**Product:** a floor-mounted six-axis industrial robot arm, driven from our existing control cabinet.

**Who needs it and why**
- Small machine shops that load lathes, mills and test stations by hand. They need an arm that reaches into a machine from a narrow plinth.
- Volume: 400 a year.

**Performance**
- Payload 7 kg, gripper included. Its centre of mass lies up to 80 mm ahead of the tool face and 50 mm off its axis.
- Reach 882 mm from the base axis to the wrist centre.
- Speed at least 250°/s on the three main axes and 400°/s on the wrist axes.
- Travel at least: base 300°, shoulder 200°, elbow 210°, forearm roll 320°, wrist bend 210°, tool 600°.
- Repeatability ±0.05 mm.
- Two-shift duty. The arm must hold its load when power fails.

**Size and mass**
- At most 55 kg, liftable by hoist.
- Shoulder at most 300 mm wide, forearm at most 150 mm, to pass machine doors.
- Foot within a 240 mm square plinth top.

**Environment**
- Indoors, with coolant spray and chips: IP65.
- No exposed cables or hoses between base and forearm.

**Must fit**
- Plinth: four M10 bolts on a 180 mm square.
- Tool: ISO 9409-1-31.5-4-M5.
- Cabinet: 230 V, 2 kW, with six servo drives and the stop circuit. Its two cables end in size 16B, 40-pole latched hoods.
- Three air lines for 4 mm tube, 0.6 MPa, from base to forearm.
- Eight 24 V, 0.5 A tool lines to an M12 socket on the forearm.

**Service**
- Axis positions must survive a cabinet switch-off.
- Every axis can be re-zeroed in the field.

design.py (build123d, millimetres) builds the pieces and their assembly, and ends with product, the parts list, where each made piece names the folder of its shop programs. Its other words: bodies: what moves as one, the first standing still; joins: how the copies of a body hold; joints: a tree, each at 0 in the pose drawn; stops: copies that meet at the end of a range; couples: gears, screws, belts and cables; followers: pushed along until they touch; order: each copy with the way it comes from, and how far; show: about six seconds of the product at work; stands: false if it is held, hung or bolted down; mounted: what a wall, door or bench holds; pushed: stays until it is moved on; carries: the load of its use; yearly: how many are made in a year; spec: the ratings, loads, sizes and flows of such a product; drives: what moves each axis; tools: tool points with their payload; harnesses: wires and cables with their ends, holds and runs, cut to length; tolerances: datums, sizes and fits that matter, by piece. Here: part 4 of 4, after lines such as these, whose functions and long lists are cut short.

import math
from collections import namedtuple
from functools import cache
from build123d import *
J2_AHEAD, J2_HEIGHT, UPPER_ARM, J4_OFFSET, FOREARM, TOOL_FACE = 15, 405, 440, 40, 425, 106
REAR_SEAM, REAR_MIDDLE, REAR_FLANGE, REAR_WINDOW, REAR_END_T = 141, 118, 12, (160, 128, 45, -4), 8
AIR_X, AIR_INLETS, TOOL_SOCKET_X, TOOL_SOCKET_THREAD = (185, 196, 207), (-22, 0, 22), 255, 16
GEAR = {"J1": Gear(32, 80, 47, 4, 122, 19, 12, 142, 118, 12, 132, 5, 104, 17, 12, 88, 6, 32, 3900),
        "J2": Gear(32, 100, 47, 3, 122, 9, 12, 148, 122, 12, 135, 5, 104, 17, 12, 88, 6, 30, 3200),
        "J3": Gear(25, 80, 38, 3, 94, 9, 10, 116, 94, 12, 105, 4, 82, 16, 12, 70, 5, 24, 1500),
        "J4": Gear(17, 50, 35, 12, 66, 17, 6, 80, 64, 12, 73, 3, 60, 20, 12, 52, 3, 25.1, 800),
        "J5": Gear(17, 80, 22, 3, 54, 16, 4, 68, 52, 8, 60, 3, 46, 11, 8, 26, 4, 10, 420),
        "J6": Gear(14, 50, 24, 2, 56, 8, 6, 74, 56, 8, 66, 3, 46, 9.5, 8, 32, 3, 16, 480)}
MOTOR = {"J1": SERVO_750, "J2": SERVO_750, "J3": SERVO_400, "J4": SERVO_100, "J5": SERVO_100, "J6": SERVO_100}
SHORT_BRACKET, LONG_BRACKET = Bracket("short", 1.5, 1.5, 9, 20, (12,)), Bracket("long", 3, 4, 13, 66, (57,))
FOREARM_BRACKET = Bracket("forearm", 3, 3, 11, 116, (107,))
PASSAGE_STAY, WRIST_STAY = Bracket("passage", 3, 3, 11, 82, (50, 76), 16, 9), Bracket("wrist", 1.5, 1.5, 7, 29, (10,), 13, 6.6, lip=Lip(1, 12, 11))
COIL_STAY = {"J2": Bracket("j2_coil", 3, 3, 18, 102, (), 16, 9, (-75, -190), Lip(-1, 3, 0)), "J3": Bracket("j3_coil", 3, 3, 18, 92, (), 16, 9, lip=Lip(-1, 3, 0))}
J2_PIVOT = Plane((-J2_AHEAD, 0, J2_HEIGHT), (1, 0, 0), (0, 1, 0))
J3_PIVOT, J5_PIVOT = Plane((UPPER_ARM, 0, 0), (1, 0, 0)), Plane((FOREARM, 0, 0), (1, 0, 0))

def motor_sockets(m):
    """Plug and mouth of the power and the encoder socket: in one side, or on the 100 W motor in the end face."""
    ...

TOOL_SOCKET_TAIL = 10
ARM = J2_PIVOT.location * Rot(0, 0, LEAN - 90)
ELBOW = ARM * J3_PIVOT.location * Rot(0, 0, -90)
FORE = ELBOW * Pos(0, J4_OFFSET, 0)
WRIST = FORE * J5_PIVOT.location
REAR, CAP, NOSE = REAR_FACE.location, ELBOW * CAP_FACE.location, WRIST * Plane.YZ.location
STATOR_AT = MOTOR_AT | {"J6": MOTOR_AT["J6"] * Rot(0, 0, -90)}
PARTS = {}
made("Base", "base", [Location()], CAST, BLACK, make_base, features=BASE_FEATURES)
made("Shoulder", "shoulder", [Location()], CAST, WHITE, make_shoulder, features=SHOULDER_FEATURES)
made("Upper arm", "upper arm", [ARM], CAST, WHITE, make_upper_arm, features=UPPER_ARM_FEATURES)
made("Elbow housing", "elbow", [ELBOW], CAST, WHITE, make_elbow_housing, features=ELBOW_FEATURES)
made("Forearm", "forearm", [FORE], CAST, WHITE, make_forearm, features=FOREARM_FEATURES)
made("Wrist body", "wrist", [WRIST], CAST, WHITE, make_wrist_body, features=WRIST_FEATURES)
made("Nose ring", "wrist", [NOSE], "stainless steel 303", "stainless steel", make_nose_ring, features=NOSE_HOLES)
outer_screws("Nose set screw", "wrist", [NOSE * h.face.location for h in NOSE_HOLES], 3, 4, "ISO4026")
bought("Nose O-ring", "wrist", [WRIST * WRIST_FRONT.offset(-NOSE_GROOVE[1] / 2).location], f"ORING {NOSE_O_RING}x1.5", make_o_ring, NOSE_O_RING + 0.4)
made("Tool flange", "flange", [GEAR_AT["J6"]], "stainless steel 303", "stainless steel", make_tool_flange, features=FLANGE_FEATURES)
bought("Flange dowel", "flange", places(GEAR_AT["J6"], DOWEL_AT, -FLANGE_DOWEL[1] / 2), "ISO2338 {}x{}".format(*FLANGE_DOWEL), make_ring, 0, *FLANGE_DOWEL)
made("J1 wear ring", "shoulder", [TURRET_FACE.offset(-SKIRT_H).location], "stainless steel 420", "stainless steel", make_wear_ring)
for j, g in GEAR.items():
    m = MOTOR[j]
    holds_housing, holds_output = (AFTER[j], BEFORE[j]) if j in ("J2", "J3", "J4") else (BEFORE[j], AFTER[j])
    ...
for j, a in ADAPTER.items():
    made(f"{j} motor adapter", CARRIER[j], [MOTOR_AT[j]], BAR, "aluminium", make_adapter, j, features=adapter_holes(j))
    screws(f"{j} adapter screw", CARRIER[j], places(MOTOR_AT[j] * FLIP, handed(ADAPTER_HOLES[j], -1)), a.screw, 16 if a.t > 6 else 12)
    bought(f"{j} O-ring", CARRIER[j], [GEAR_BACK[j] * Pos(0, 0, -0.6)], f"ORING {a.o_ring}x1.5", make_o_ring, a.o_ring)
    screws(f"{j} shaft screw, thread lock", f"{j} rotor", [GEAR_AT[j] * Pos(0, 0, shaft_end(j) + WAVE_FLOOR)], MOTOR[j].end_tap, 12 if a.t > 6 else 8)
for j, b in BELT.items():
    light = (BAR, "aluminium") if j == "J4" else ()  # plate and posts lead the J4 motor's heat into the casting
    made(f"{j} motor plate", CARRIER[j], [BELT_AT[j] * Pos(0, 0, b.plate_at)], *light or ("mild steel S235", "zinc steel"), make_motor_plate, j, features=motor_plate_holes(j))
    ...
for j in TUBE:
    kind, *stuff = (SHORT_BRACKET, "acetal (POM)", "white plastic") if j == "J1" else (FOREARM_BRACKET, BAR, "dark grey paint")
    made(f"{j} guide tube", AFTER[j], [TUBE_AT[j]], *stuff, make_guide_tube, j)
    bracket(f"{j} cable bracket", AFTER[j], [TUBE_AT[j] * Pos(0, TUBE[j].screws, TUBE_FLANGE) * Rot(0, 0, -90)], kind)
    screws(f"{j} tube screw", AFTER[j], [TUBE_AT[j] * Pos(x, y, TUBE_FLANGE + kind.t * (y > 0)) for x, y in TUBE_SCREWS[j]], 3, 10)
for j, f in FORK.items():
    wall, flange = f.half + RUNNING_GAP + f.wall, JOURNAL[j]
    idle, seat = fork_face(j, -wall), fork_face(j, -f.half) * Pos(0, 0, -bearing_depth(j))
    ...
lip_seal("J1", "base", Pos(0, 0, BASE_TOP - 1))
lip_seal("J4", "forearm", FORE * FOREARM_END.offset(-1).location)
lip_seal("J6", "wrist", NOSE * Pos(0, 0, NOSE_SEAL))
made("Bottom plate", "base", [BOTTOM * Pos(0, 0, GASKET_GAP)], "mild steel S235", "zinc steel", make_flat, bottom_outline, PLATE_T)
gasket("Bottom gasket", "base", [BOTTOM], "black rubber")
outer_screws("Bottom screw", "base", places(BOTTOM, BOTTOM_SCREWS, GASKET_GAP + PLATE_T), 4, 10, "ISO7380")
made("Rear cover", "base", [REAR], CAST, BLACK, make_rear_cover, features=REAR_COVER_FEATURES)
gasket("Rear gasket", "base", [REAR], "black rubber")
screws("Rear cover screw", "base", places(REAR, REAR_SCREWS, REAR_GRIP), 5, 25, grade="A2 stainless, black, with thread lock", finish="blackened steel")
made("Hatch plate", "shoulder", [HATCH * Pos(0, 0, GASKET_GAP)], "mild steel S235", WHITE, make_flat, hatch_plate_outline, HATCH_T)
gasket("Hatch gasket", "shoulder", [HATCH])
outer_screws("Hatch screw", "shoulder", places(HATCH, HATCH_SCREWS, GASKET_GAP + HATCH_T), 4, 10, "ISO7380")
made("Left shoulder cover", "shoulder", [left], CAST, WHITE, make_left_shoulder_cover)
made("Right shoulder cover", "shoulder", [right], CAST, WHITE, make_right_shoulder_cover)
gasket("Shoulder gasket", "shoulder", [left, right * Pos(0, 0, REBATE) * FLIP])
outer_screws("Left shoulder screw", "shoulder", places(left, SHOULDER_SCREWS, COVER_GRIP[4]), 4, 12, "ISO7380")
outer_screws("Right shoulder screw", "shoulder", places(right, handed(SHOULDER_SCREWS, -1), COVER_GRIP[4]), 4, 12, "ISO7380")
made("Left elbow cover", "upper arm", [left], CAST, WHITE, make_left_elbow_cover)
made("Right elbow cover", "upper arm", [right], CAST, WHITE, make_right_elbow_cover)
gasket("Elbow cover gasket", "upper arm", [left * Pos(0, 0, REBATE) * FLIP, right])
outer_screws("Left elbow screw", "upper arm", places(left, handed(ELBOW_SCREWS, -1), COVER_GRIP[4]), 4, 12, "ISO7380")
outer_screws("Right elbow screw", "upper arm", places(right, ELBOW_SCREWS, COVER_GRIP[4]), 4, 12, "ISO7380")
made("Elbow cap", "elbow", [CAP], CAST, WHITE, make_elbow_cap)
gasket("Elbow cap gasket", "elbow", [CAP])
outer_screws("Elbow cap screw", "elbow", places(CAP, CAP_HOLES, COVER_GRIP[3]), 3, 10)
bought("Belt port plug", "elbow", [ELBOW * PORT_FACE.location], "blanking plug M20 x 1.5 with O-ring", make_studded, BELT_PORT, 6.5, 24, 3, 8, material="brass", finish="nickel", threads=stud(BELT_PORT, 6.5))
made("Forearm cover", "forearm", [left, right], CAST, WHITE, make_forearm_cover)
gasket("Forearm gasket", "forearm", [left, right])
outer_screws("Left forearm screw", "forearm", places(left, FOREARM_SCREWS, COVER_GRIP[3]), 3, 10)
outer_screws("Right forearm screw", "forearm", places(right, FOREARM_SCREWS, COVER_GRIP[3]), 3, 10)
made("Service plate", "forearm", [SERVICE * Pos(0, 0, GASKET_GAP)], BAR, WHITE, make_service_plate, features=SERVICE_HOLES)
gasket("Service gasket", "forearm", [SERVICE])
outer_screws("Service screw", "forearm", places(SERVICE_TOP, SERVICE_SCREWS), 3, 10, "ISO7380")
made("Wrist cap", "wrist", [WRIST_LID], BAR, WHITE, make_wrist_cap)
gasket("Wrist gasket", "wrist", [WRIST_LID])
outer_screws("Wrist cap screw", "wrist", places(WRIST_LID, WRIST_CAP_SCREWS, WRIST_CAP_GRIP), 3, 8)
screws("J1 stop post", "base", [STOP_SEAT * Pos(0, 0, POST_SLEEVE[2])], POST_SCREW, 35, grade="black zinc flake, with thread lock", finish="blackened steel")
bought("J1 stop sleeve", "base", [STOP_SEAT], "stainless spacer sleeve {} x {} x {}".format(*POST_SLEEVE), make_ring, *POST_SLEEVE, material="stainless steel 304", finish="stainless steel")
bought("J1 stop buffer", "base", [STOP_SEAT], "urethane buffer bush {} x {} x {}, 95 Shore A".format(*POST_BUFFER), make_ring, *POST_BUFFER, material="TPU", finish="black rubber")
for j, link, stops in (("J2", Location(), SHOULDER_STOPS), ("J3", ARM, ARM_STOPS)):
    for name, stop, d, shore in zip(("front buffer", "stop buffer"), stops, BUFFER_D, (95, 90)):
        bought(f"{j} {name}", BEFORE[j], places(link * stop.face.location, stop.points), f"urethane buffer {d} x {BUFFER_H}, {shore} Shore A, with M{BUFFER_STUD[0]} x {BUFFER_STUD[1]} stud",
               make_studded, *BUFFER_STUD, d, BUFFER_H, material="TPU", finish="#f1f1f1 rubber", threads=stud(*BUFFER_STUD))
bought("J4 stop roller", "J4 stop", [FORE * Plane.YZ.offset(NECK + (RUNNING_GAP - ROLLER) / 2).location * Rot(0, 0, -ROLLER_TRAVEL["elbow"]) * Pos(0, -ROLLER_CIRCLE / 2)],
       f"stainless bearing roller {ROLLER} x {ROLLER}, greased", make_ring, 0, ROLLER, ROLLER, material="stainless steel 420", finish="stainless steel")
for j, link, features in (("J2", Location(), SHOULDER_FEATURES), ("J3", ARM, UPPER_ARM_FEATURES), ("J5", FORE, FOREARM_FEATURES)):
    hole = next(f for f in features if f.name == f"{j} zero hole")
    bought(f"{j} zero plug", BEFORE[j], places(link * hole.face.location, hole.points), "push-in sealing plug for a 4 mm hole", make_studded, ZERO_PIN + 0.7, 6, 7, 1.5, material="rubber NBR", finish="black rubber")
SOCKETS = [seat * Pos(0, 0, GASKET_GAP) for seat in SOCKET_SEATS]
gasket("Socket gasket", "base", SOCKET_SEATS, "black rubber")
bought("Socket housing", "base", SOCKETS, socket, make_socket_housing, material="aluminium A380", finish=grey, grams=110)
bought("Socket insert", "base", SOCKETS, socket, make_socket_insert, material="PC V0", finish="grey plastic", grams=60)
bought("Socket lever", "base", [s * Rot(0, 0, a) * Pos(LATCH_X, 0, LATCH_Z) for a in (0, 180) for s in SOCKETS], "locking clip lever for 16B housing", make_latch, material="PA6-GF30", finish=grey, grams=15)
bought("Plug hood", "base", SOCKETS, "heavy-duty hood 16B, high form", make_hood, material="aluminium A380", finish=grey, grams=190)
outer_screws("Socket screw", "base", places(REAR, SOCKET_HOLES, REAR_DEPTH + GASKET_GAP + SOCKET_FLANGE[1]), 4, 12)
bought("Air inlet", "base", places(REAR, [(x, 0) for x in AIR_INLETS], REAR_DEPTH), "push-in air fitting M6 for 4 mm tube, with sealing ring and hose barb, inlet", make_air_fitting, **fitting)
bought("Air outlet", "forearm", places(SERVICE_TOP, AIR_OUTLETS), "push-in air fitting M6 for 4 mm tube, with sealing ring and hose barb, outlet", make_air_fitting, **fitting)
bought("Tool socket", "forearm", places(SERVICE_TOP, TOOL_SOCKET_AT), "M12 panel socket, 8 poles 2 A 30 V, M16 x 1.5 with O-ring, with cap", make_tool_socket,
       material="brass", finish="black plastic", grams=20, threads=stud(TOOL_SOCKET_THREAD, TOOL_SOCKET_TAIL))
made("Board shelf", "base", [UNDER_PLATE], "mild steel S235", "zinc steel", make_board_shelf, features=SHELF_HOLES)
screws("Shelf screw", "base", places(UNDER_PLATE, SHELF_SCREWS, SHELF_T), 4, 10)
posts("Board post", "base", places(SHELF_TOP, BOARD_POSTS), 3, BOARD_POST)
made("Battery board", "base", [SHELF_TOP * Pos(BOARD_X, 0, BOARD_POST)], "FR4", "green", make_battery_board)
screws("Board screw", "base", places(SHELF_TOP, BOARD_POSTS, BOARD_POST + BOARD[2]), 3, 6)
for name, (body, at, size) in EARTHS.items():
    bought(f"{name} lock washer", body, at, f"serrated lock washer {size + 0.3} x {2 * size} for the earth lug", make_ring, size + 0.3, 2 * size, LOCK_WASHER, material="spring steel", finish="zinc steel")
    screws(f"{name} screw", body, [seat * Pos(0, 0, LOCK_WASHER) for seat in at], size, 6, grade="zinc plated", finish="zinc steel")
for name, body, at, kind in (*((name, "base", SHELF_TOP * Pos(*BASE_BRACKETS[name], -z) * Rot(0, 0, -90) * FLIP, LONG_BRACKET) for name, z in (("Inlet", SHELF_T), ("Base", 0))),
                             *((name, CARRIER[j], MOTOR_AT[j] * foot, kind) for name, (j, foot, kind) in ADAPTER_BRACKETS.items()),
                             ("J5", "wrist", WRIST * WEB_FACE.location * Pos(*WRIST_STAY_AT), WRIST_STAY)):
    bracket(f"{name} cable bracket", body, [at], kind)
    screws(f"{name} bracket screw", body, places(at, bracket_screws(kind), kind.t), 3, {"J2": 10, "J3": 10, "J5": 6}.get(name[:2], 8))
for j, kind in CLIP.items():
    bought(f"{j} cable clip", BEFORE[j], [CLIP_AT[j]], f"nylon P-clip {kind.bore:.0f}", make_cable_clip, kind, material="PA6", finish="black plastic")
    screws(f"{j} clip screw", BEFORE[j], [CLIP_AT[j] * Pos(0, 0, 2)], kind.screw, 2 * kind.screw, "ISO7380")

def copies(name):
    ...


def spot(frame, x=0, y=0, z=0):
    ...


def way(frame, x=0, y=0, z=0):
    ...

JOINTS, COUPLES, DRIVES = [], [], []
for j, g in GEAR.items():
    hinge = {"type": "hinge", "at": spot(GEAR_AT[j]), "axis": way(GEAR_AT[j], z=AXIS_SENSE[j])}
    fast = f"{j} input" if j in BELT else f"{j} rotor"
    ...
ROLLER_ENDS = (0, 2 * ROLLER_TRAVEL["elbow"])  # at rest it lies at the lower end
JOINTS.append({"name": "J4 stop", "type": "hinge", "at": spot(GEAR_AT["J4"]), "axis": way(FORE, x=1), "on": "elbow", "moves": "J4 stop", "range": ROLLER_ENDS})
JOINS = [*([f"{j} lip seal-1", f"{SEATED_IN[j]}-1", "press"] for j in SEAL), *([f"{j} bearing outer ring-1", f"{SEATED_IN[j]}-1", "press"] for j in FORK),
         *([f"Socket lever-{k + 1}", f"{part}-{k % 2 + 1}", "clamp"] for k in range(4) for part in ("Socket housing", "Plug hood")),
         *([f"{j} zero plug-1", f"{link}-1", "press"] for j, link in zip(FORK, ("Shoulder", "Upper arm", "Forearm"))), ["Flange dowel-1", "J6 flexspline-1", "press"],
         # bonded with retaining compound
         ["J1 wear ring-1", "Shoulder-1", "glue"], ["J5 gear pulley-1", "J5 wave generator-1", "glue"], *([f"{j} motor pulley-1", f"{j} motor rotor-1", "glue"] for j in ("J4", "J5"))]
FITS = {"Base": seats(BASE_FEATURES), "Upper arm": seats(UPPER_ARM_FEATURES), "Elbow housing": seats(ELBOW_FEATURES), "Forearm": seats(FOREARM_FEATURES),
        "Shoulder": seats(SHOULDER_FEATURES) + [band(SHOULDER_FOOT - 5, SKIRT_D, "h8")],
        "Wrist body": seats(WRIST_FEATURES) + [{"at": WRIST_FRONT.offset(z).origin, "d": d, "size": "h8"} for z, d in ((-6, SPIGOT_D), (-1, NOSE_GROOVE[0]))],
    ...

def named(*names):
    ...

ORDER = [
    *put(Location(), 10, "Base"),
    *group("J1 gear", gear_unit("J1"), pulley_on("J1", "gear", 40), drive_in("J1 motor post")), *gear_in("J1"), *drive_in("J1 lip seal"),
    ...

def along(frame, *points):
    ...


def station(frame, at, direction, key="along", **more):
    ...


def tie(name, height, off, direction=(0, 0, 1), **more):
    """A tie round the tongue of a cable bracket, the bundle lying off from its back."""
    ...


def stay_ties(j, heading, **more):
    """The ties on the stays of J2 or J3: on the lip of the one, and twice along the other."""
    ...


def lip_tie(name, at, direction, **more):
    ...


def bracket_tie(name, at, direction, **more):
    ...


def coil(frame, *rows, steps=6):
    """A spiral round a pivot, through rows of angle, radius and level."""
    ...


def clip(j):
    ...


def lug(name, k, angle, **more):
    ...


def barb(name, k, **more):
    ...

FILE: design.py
def motor_plugs(j, **more):
    return {f"{j}_{end}": station(STATOR_AT[j] * mouth, (0, 0, 0), (0, 0, 1), "out", on=f"{j} motor-1", by=plug, row=way(STATOR_AT[j] * mouth, y=1), fitted_in_place=True, keyed=f"label {j}", **more)
            for end, (plug, mouth) in motor_sockets(MOTOR[j]).items()}


def halves(pairs, side, other, **more):
    """One half of each inline pair; side is -1 for the half that is nearer the base."""
    link, body, heading, row, plugs = pairs
    return {name: station(link, at, Vector(heading) * side, "out", by=by, body=body, row=way(link, *row), mates=f"{other}.{name}", fitted_in_place=True, keyed=f"label {name}", **more)
            for name, (by, at) in plugs.items()}


def servo_leads(j, source, sink, cable=(0.14, 2.8)):
    """Wires and cable of one servo between two places, each given as (end, first pin) for power, encoder, battery and screen."""
    m = MOTOR[j]
    phase, brake = {750: ("AWG20", "AWG22"), 400: ("AWG22", "AWG22"), 100: ("AWG24", "AWG24")}[m.watts]
    power = [(f"{j}_U", phase, "red", m.amps), (f"{j}_V", phase, "white", m.amps), (f"{j}_W", phase, "black", m.amps), ("PE", phase, "green-yellow", 0),
             (f"{j}_BRAKE+", brake, "brown", 0.5), (f"{j}_BRAKE-", brake, "blue", 0.5)]
    battery = [("VBAT", "AWG28", "orange", 0.001), ("GND", "AWG28", "grey", 0.001)]
    encoder = [(f"{j}_5V", "red", 0.15), (f"{j}_0V", "black", 0.15), (f"{j}_SD+", "blue", 0.02), (f"{j}_SD-", "violet", 0.02)]
    wires = [[net, *(f"{end}.{first + k}" for end, first in (source[group], sink[group])), f"{size} PTFE flex {colour}", amps]
             for group, cores in ((0, power), (2, battery)) for k, (net, size, colour, amps) in enumerate(cores)]
    cores = [[net, str(source[1][1] + k), str(sink[1][1] + k), *rest] for k, (net, *rest) in enumerate(encoder)] + [[f"{j}_SCREEN", str(source[3][1]), str(sink[3][1]), "screen", 0]]
    return wires, {"kind": f"4x{cable[0]} screened twisted pairs, robot cable", "d": cable[1], "from": source[1][0], "to": sink[1][0], "cores": cores}


def at_base(j):
    n = list(MOTOR).index(j)
    return ("power", 6 * n + 1), ("signal", 5 * n + 1), ("battery", 2 * n + 1), ("signal", 5 * n + 5)


def at_plugs(name, n=0):
    return (f"{name}_power", 6 * n + 1), *((f"{name}_encoder", 7 * n + pin) for pin in (1, 5, 7))


def earth_wire(source, sink, size="AWG16 PTFE flex"):
    return ["PE", source, f"{sink}.1", f"{size} green-yellow"]


def tool_wires(source, first, sink):
    return [[f"TOOL_{k + 1}", f"{source}.{first + k}", f"{sink}.{k + 1}", f"AWG26 PTFE flex {colour}", 0.5] for k, colour in enumerate("white brown green yellow grey pink blue red".split())]


def hoses(source, sink):
    return [{"kind": "soft fluoropolymer hose", "d": 4, "from": f"{source}_{k}", "to": f"{sink}_{k}"} for k in AIR_LINES]


def braided(*via):
    return {"via": list(via), "cover": "braid"}


def harness(name, after, ends, holds, runs, servos, wires, cables=()):
    return {"name": name, "after": after, "ends": ends, "holds": holds, "runs": runs,
            "wires": [wire for some, _ in servos for wire in some] + wires, "cables": [*(cable for _, cable in servos), *cables]}


AIR_LINES, J2_CHEEK, J3_CHEEK = (1, 2, 3), J2_PIVOT.location, ARM * J3_PIVOT.location
ELBOW_PAIRS = (ELBOW, "elbow", (0, 1, 0), (0, 0, 1), {"wrist_power": ("Micro-Fit 2x6", (-52, 12, 12)), "wrist_encoder": ("Micro-Fit 2x7", (-62, 14, 8)), "tool": ("Micro-Fit 2x4", (-62, 14, -13)),
                                                       **{f"union_{k}": ("fitting", (-50, 18, 3 - 7 * k)) for k in AIR_LINES}})
FOREARM_PAIRS = (FORE, "forearm", (0, 0, -1), (1, 0, 0), {"hand_power": ("Micro-Fit 2x3", (308, 26, -18)), "hand_encoder": ("Micro-Fit 2x4", (294, 29, -18))})
FINE_CABLE = (0.08, 2.2)  # the encoder cable that crosses J5: square mm a core, and diameter
ON_J2, ON_J3, LAST = {"after": "J2 journal screw-1"}, {"after": "Elbow earth screw-1"}, {"after": "J5 clip screw-1"}

ARM_ENDS = {**{name: {"on": f"Socket housing-{k + 1}", "drawn": f"Socket insert-{k + 1}", "by": "heavy-duty 40", "amps": 10, "at": spot(SOCKETS[k], z=-REAR_END_T), "out": way(REAR, z=-1),
                      "keyed": "coding pins"} for k, name in enumerate(("power", "signal"))},
            "battery": {"board": "Battery board-1", "ref": "J1"}, **{f"air_in_{k}": barb("Air inlet", k) for k in AIR_LINES},
            "earth": lug("Earth", 1, -135), "cover_earth": lug("Cover earth", 1, -90), "shoulder_earth": lug("Shoulder earth", 1, 53), "shoulder_strap": lug("Shoulder earth", 2, 127),
            "arm_earth": lug("Arm earth", 1, -140, **ON_J3), "elbow_earth": lug("Elbow earth", 1, 0, **ON_J3),
            **motor_plugs("J1"), **motor_plugs("J2", after="J2 motor screw-1"), **motor_plugs("J3", **ON_J3), **motor_plugs("J4", **ON_J3), **halves(ELBOW_PAIRS, -1, "Forearm", **LAST)}
ARM_HOLDS = {"inlet": tie("Inlet", LONG_BRACKET.tongue - 1.5, 8, (0, 1, 0)), "base": tie("Base", LONG_BRACKET.tongue - 1.5, 7.6, (0, 1, 0)), "turret": tie("J1", 12, 8),
             "j1_fork": {"at": [85, -57, 68], "along": [-1, 0, 0]}, "j2_clip": clip("J2"), "j3_clip": clip("J3"),
             **stay_ties("J2", (-1, 0, 0), **ON_J2), **stay_ties("J3", (-1, 0.16, 0.1), **ON_J3),
             **{f"rail_{k}": bracket_tie("J2 coil", (0, y, COIL_STAY["J2"].t + 7), (0, -1, 0), **ON_J2) for k, y in enumerate(COIL_STAY["J2"].rail, 1)},
             "elbow_fork": station(ELBOW, (-45, -42, -14), (-0.7, 0.6, 0.3))}
ARM_RUNS = [*([end, length, "inlet"] for end, length in (("power", 115), ("signal", 145), ("air_in_1", 115), ("air_in_2", 125), ("air_in_3", 140))),
            ["battery", 170, [165, -22, 178], [176, -40, 140], [168, -52, 88], "inlet"],
            ["earth", 75, [156, -54, 98], [164, -52, 78], "inlet"], ["cover_earth", 115, [178, -40, 58], [160, -30, 46], [152, -20, 60], [160, -42, 72], "inlet"],
            braided("inlet", 55, "j1_fork", 90, "base"),
            ["j1_fork", 105, [50, -80, 92], "J1_power"], ["j1_fork", 110, [44, -78, 92], "J1_encoder"],
            ["base", 350, [-42, -36, 60], [-52, 4, 42], [-22, 18, 38], [-2, 4, 72], [0, 0, 150], [0, 0, 210], "turret"],
            ["shoulder_earth", 75, [-26, 16, 250], [-12, 12, 264], "turret"], ["shoulder_strap", 75, [26, 16, 250], [12, 12, 264], "turret"],
            braided("turret", 165, [2, -15, 266], [4, -52, 259], [8, -78, 282], *along(J2_CHEEK, (18, 102, -84)), "j2_clip"),
            ["j2_clip", 468, *coil(J2_CHEEK, (45, 79, -96), (-20, 57, -112), (-110, 49, -112), (-200, 51, -113), (-290, 56, -105), (-395, 49, -98)), "J2_coil"],
            ["J2_coil", 92, "J2_journal", 26, "J2_inside"],
            braided("J2_inside", 190, *along(ARM, (12, -50, -10), (60, -50, -4)), "rail_1", 117, "rail_2", 180, *along(ARM, (280, 16, -25), (308, 22, -66)), *along(J3_CHEEK, (-100, 25, -78)), "j3_clip"),
            *(["J2_inside", length, *along(ARM, (-20, -54, -12), (-60, -44, -12), (-72, y, -10)), end] for end, length, y in (("J2_power", 145, -16), ("J2_encoder", 150, -6))),
            ["j3_clip", 60, *along(J3_CHEEK, (-92, 20, -74)), "arm_earth"],
            ["j3_clip", 417, *coil(J3_CHEEK, (110, 47, -89), (20, 37, -100), (-70, 36, -101), (-160, 37, -100), (-250, 36, -92), (-340, 35, -86), (-430, 39, -84)), "J3_coil"],
            ["J3_coil", 73, "J3_journal", 26, "J3_inside", 66, "elbow_fork"],
            *(["elbow_fork", 64, end] for end in ELBOW_PAIRS[-1]),
            ["elbow_fork", 43, "J3_power"], ["elbow_fork", 75, *along(ELBOW, (-57, -12, -7), (-50, 6, -7)), "J3_encoder"],
            ["elbow_fork", 115, *along(ELBOW, (-48, 5, -28), (-44, 36, -30)), "elbow_earth"],
            *(["elbow_fork", 140, *along(ELBOW, (-48, 0, -26), (-44, 38, -24), (-34, 62, -16)), end] for end in ("J4_power", "J4_encoder"))]

FOREARM_ENDS = {**halves(ELBOW_PAIRS, 1, "Arm"), **motor_plugs("J5"), **halves(FOREARM_PAIRS, -1, "Wrist"), **{f"air_out_{k}": barb("Air outlet", k) for k in AIR_LINES},
                "elbow_strap": lug("Elbow earth", 2, 0), "forearm_earth": lug("Forearm earth", 1, 180),
                "tool_socket": station(PARTS["Tool socket"].places[0], (0, 0, -TOOL_SOCKET_TAIL), (0, 0, -1), "out", on="Service plate-1", drawn="Tool socket-1", by="M12 8")}
FOREARM_HOLDS = {"elbow": tie("Elbow", 13, -7.5, (0, 1, 0)), "j4": tie("J4", FOREARM_BRACKET.slots[0], -9)}
FOREARM_RUNS = [*([end, length, "elbow"] for end, length in zip((*ELBOW_PAIRS[-1], "elbow_strap"), (70, 78, 82, 64, 65, 68, 82))),
                ["elbow", 368, *along(FORE, (70, 0, 0), (140, 0, 0), (162, -14, 10), (175, -38, -4), (187, -22, -36), (199, 16, -38), (211, 38, -10), (224, 26, 16)), "j4"],  # loose wires: along the axis, then a coil round it
                *(["j4", 395 - x, *along(FORE, (272, -12, 16), (255, -28, 34), (x + 15, -12, 30), (x, 22, 8)), f"air_out_{k}"] for k, x in zip(AIR_LINES, AIR_X)),
                ["j4", 115, *along(FORE, (274, 10, 26), (262, 20, 42), (252, 28, 14)), "tool_socket"],
                *(["j4", length, *along(FORE, (272, -6, -22), (288, -16, -44), (297, -8, -56)), end] for end, length in (("J5_power", 125), ("J5_encoder", 140))),
                ["j4", 120, *along(FORE, (280, -24, -20), (300, -31, -44)), "forearm_earth"],
                *(["j4", length, *along(FORE, (278, 22, 12)), end] for end, length in zip(FOREARM_PAIRS[-1], (85, 72)))]

WRIST_ENDS = {**halves(FOREARM_PAIRS, 1, "Forearm", **LAST), **motor_plugs("J6"), "forearm_strap": lug("Forearm earth", 2, 150, **LAST), "wrist_earth": lug("Wrist earth", 1, 110, **LAST)}
WRIST_HOLDS = {"j5_clip": clip("J5"), "j5": lip_tie("J5", (2.5, 0, 2.5), (0, 1, 0), **LAST),
               "j5_inside": bracket_tie("J5", (WRIST_STAY.reach - 1, -8.5, WRIST_STAY.slots[0]), (0, 0, -1), **LAST), "j6_fork": station(WRIST, (-16, 11.5, -16), (-1, -0.1, 0.15))}
WRIST_RUNS = [*([end, length, *along(FORE, (322, 14, -50), (350, 22, -51)), "j5_clip"] for end, length in (("hand_power", 95), ("hand_encoder", 105), ("forearm_strap", 75))),
              ["j5_clip", 314, *coil(WRIST * Pos(-61, -2), (-10, 23, -53), (-90, 32, -56), (-180, 39, -57), (-270, 35, -57)), *coil(WRIST, (100, 31, -57), (30, 27, -57), (-45, 26.5, -57)), "j5"],
              ["j5", 60, *along(WRIST, (-4, -13, -55)), "j5_inside", 39, *along(WRIST, (1, 8.5, -24), (-7, 12.5, -19.5)), "j6_fork"],
              ["j6_fork", 37, *along(WRIST, (-36, 2, -12)), "J6_power"], ["j6_fork", 50, *along(WRIST, (-40, 6, -6)), "J6_encoder"], ["j6_fork", 23, "wrist_earth"]]

HARNESSES = [
    harness("Arm", "Shoulder earth screw-1", ARM_ENDS, ARM_HOLDS, ARM_RUNS,
            [servo_leads(j, at_base(j), at_plugs(j) if n < 4 else at_plugs("wrist", n - 4)) for n, j in enumerate(MOTOR)],
            [earth_wire("power.40", "earth", "1.5 mm2"), earth_wire("power.39", "cover_earth"), earth_wire("power.38", "shoulder_earth"), earth_wire("shoulder_strap.1", "arm_earth"),
             earth_wire("power.37", "elbow_earth"), *tool_wires("signal", 31, "tool")], hoses("air_in", "union")),
    harness("Forearm", LAST["after"], FOREARM_ENDS, FOREARM_HOLDS, FOREARM_RUNS, [servo_leads("J5", at_plugs("wrist"), at_plugs("J5")), servo_leads("J6", at_plugs("wrist", 1), at_plugs("hand"))],
            [earth_wire("elbow_strap.1", "forearm_earth"), *tool_wires("tool", 1, "tool_socket")], hoses("union", "air_out")),
    harness("Wrist", "J6 shaft screw, thread lock-1", WRIST_ENDS, WRIST_HOLDS, WRIST_RUNS, [servo_leads("J6", at_plugs("hand"), at_plugs("J6"), FINE_CABLE)], [earth_wire("forearm_strap.1", "wrist_earth")])]

if __name__ == "__main__":
    assembly = Compound(children=[
        *copies("Base"),  # Base
        *copies("Shoulder"),  # Shoulder
        *copies("Upper arm"),  # Upper arm
        *copies("Elbow housing"),  # Elbow housing
        *copies("Forearm"),  # Forearm
        *copies("Wrist body"),  # Wrist body
        *copies("Nose ring"),  # Nose ring
        *copies("Nose set screw"),  # Nose set screw
        *copies("Nose O-ring"),  # Nose O-ring
        *copies("Tool flange"),  # Tool flange
        *copies("Flange dowel"),  # Flange dowel
        *copies("J1 wear ring"),  # J1 wear ring
        *copies("J1 gear housing"),  # J1 gear housing
        *copies("J1 flexspline"),  # J1 flexspline
        *copies("J1 wave generator"),  # J1 wave generator
        *copies("J1 gear screw"),  # J1 gear screw
        *copies("J1 output screw"),  # J1 output screw
        *copies("J1 motor"),  # J1 motor
        *copies("J1 motor rotor"),  # J1 motor rotor
        *copies("J1 motor screw"),  # J1 motor screw
        *copies("J2 gear housing"),  # J2 gear housing
        *copies("J2 flexspline"),  # J2 flexspline
        *copies("J2 wave generator"),  # J2 wave generator
        *copies("J2 gear screw"),  # J2 gear screw
        *copies("J2 output screw"),  # J2 output screw
        *copies("J2 motor"),  # J2 motor
        *copies("J2 motor rotor"),  # J2 motor rotor
        *copies("J2 motor screw"),  # J2 motor screw
        *copies("J3 gear housing"),  # J3 gear housing
        *copies("J3 flexspline"),  # J3 flexspline
        *copies("J3 wave generator"),  # J3 wave generator
        *copies("J3 gear screw"),  # J3 gear screw
        *copies("J3 output screw"),  # J3 output screw
        *copies("J3 motor"),  # J3 motor
        *copies("J3 motor rotor"),  # J3 motor rotor
        *copies("J3 motor screw"),  # J3 motor screw
        *copies("J4 gear housing"),  # J4 gear housing
        *copies("J4 flexspline"),  # J4 flexspline
        *copies("J4 wave generator"),  # J4 wave generator
        *copies("J4 gear screw"),  # J4 gear screw
        *copies("J4 output screw"),  # J4 output screw
        *copies("J4 motor"),  # J4 motor
        *copies("J4 motor rotor"),  # J4 motor rotor
        *copies("J4 motor screw"),  # J4 motor screw
        *copies("J5 gear housing"),  # J5 gear housing
        *copies("J5 flexspline"),  # J5 flexspline
        *copies("J5 wave generator"),  # J5 wave generator
        *copies("J5 input bearing outer ring"),  # J5 input bearing outer ring
        *copies("J5 input bearing inner ring"),  # J5 input bearing inner ring
        *copies("J5 pilot bearing outer ring"),  # J5 pilot bearing outer ring
        *copies("J5 pilot bearing inner ring"),  # J5 pilot bearing inner ring
        *copies("J5 gear screw"),  # J5 gear screw
        *copies("J5 output screw"),  # J5 output screw
        *copies("J5 motor"),  # J5 motor
        *copies("J5 motor rotor"),  # J5 motor rotor
        *copies("J5 motor screw"),  # J5 motor screw
        *copies("J6 gear housing"),  # J6 gear housing
        *copies("J6 flexspline"),  # J6 flexspline
        *copies("J6 wave generator"),  # J6 wave generator
        *copies("J6 gear screw"),  # J6 gear screw
        *copies("J6 output screw"),  # J6 output screw
        *copies("J6 motor"),  # J6 motor
        *copies("J6 motor rotor"),  # J6 motor rotor
        *copies("J6 motor screw"),  # J6 motor screw
        *copies("J2 motor adapter"),  # J2 motor adapter
        *copies("J2 adapter screw"),  # J2 adapter screw
        *copies("J2 O-ring"),  # J2 O-ring
        *copies("J2 shaft screw, thread lock"),  # J2 shaft screw, thread lock
        *copies("J3 motor adapter"),  # J3 motor adapter
        *copies("J3 adapter screw"),  # J3 adapter screw
        *copies("J3 O-ring"),  # J3 O-ring
        *copies("J3 shaft screw, thread lock"),  # J3 shaft screw, thread lock
        *copies("J6 motor adapter"),  # J6 motor adapter
        *copies("J6 adapter screw"),  # J6 adapter screw
        *copies("J6 O-ring"),  # J6 O-ring
        *copies("J6 shaft screw, thread lock"),  # J6 shaft screw, thread lock
        *copies("J1 motor plate"),  # J1 motor plate
        *copies("J1 motor post"),  # J1 motor post
        *copies("J1 plate screw"),  # J1 plate screw
        *copies("J1 gear pulley"),  # J1 gear pulley
        *copies("J1 gear pulley set screw"),  # J1 gear pulley set screw
        *copies("J1 motor pulley"),  # J1 motor pulley
        *copies("J1 motor pulley set screw"),  # J1 motor pulley set screw
        *copies("J1 belt"),  # J1 belt
        *copies("J4 motor plate"),  # J4 motor plate
        *copies("J4 motor post"),  # J4 motor post
        *copies("J4 plate screw"),  # J4 plate screw
        *copies("J4 gear pulley"),  # J4 gear pulley
        *copies("J4 gear pulley set screw"),  # J4 gear pulley set screw
        *copies("J4 motor pulley"),  # J4 motor pulley
        *copies("J4 belt"),  # J4 belt
        *copies("J5 motor plate"),  # J5 motor plate
        *copies("J5 plate screw"),  # J5 plate screw
        *copies("J5 gear pulley"),  # J5 gear pulley
        *copies("J5 motor pulley"),  # J5 motor pulley
        *copies("J5 belt"),  # J5 belt
        *copies("J1 guide tube"),  # J1 guide tube
        *copies("J1 cable bracket"),  # J1 cable bracket
        *copies("J1 tube screw"),  # J1 tube screw
        *copies("J4 guide tube"),  # J4 guide tube
        *copies("J4 cable bracket"),  # J4 cable bracket
        *copies("J4 tube screw"),  # J4 tube screw
        *copies("J2 journal"),  # J2 journal
        *copies("J2 journal screw"),  # J2 journal screw
        *copies("J2 bearing outer ring"),  # J2 bearing outer ring
        *copies("J2 bearing inner ring"),  # J2 bearing inner ring
        *copies("J2 wave washer"),  # J2 wave washer
        *copies("J2 lip seal"),  # J2 lip seal
        *copies("J2 drive hub"),  # J2 drive hub
        *copies("J2 hub screw"),  # J2 hub screw
        *copies("J2 grease plug"),  # J2 grease plug
        *copies("J3 journal"),  # J3 journal
        *copies("J3 journal screw"),  # J3 journal screw
        *copies("J3 bearing outer ring"),  # J3 bearing outer ring
        *copies("J3 bearing inner ring"),  # J3 bearing inner ring
        *copies("J3 wave washer"),  # J3 wave washer
        *copies("J3 lip seal"),  # J3 lip seal
        *copies("J3 drive hub"),  # J3 drive hub
        *copies("J3 hub screw"),  # J3 hub screw
        *copies("J3 grease plug"),  # J3 grease plug
        *copies("J5 journal"),  # J5 journal
        *copies("J5 journal screw"),  # J5 journal screw
        *copies("J5 bearing outer ring"),  # J5 bearing outer ring
        *copies("J5 bearing inner ring"),  # J5 bearing inner ring
        *copies("J5 wave washer"),  # J5 wave washer
        *copies("J5 lip seal"),  # J5 lip seal
        *copies("J1 lip seal"),  # J1 lip seal
        *copies("J4 lip seal"),  # J4 lip seal
        *copies("J6 lip seal"),  # J6 lip seal
        *copies("Bottom plate"),  # Bottom plate
        *copies("Bottom gasket"),  # Bottom gasket
        *copies("Bottom screw"),  # Bottom screw
        *copies("Rear cover"),  # Rear cover
        *copies("Rear gasket"),  # Rear gasket
        *copies("Rear cover screw"),  # Rear cover screw
        *copies("Hatch plate"),  # Hatch plate
        *copies("Hatch gasket"),  # Hatch gasket
        *copies("Hatch screw"),  # Hatch screw
        *copies("Left shoulder cover"),  # Left shoulder cover
        *copies("Right shoulder cover"),  # Right shoulder cover
        *copies("Shoulder gasket"),  # Shoulder gasket
        *copies("Left shoulder screw"),  # Left shoulder screw
        *copies("Right shoulder screw"),  # Right shoulder screw
        *copies("Left elbow cover"),  # Left elbow cover
        *copies("Right elbow cover"),  # Right elbow cover
        *copies("Elbow cover gasket"),  # Elbow cover gasket
        *copies("Left elbow screw"),  # Left elbow screw
        *copies("Right elbow screw"),  # Right elbow screw
        *copies("Elbow cap"),  # Elbow cap
        *copies("Elbow cap gasket"),  # Elbow cap gasket
        *copies("Elbow cap screw"),  # Elbow cap screw
        *copies("Belt port plug"),  # Belt port plug
        *copies("Forearm cover"),  # Forearm cover
        *copies("Forearm gasket"),  # Forearm gasket
        *copies("Left forearm screw"),  # Left forearm screw
        *copies("Right forearm screw"),  # Right forearm screw
        *copies("Service plate"),  # Service plate
        *copies("Service gasket"),  # Service gasket
        *copies("Service screw"),  # Service screw
        *copies("Wrist cap"),  # Wrist cap
        *copies("Wrist gasket"),  # Wrist gasket
        *copies("Wrist cap screw"),  # Wrist cap screw
        *copies("J1 stop post"),  # J1 stop post
        *copies("J1 stop sleeve"),  # J1 stop sleeve
        *copies("J1 stop buffer"),  # J1 stop buffer
        *copies("J2 front buffer"),  # J2 front buffer
        *copies("J2 stop buffer"),  # J2 stop buffer
        *copies("J3 front buffer"),  # J3 front buffer
        *copies("J3 stop buffer"),  # J3 stop buffer
        *copies("J4 stop roller"),  # J4 stop roller
        *copies("J2 zero plug"),  # J2 zero plug
        *copies("J3 zero plug"),  # J3 zero plug
        *copies("J5 zero plug"),  # J5 zero plug
        *copies("Socket gasket"),  # Socket gasket
        *copies("Socket housing"),  # Socket housing
        *copies("Socket insert"),  # Socket insert
        *copies("Socket lever"),  # Socket lever
        *copies("Plug hood"),  # Plug hood
        *copies("Socket screw"),  # Socket screw
        *copies("Air inlet"),  # Air inlet
        *copies("Air outlet"),  # Air outlet
        *copies("Tool socket"),  # Tool socket
        *copies("Board shelf"),  # Board shelf
        *copies("Shelf screw"),  # Shelf screw
        *copies("Board post"),  # Board post
        *copies("Battery board"),  # Battery board
        *copies("Board screw"),  # Board screw
        *copies("Earth lock washer"),  # Earth lock washer
        *copies("Earth screw"),  # Earth screw
        *copies("Cover earth lock washer"),  # Cover earth lock washer
        *copies("Cover earth screw"),  # Cover earth screw
        *copies("Shoulder earth lock washer"),  # Shoulder earth lock washer
        *copies("Shoulder earth screw"),  # Shoulder earth screw
        *copies("Arm earth lock washer"),  # Arm earth lock washer
        *copies("Arm earth screw"),  # Arm earth screw
        *copies("Elbow earth lock washer"),  # Elbow earth lock washer
        *copies("Elbow earth screw"),  # Elbow earth screw
        *copies("Forearm earth lock washer"),  # Forearm earth lock washer
        *copies("Forearm earth screw"),  # Forearm earth screw
        *copies("Wrist earth lock washer"),  # Wrist earth lock washer
        *copies("Wrist earth screw"),  # Wrist earth screw
        *copies("Inlet cable bracket"),  # Inlet cable bracket
        *copies("Inlet bracket screw"),  # Inlet bracket screw
        *copies("Base cable bracket"),  # Base cable bracket
        *copies("Base bracket screw"),  # Base bracket screw
        *copies("Elbow cable bracket"),  # Elbow cable bracket
        *copies("Elbow bracket screw"),  # Elbow bracket screw
        *copies("J2 passage cable bracket"),  # J2 passage cable bracket
        *copies("J2 passage bracket screw"),  # J2 passage bracket screw
        *copies("J2 coil cable bracket"),  # J2 coil cable bracket
        *copies("J2 coil bracket screw"),  # J2 coil bracket screw
        *copies("J3 passage cable bracket"),  # J3 passage cable bracket
        *copies("J3 passage bracket screw"),  # J3 passage bracket screw
        *copies("J3 coil cable bracket"),  # J3 coil cable bracket
        *copies("J3 coil bracket screw"),  # J3 coil bracket screw
        *copies("J5 cable bracket"),  # J5 cable bracket
        *copies("J5 bracket screw"),  # J5 bracket screw
        *copies("J2 cable clip"),  # J2 cable clip
        *copies("J2 clip screw"),  # J2 clip screw
        *copies("J3 cable clip"),  # J3 cable clip
        *copies("J3 clip screw"),  # J3 clip screw
        *copies("J5 cable clip"),  # J5 cable clip
        *copies("J5 clip screw"),  # J5 clip screw
    ])

product = {
    "name": "Six-axis compact industrial robot arm, 7 kg",
    "yearly": 400,
    "pieces": {name: item.entry for name, item in PARTS.items()},
    "bodies": {body: named(*(name for name, item in PARTS.items() if item.body == body)) for body in dict.fromkeys(item.body for item in PARTS.values())},
    "joins": JOINS,
    "joints": JOINTS,
    "couples": COUPLES,
    "followers": [{"joint": "J4 stop", "between": ["J4 stop roller-1", "Forearm-1"], "pushed": True}],
    "stops": [{"joint": "J4 stop", "at": end, "between": ["J4 stop roller-1", "Elbow housing-1"]} for end in ROLLER_ENDS],
    "drives": DRIVES,
    "tools": [{"on": "Tool flange-1", "at": spot(NOSE, z=TOOL_FACE), "payload_kg": 7}],
    "harnesses": HARNESSES,
    "tolerances": {name: {"general": "ISO 2768-mK", "features": features} for name, features in FITS.items()},
    "order": ORDER,
    "show": [{"move": {"J1": -60, "J2": -62, "J3": -15, "J5": -45}, "seconds": 1.4},
             {"move": {"J2": -78, "J3": -18, "J5": -26, "J6": 90}, "seconds": 0.7},
             {"move": {"J2": -40, "J3": 10, "J5": -92}, "seconds": 0.8},
             {"move": {"J1": 115, "J4": 90, "J5": -60, "J6": -180}, "seconds": 1.4},
             {"move": {"J2": -78, "J3": -18, "J4": 0, "J5": -26}, "seconds": 1},
             {"move": dict.fromkeys(GEAR, 0), "seconds": 1.4}],
    "carries": [{"on": ["Tool flange-1"], "newtons": 69}],
    "stands": False,
    "mounted": ["Base-1"],
    "spec": {"grams": 46000, "volts": 230, "watts": 2000, "ip": 65, "mates": [["Tool flange-1", "PCD 31.5"]]},
}
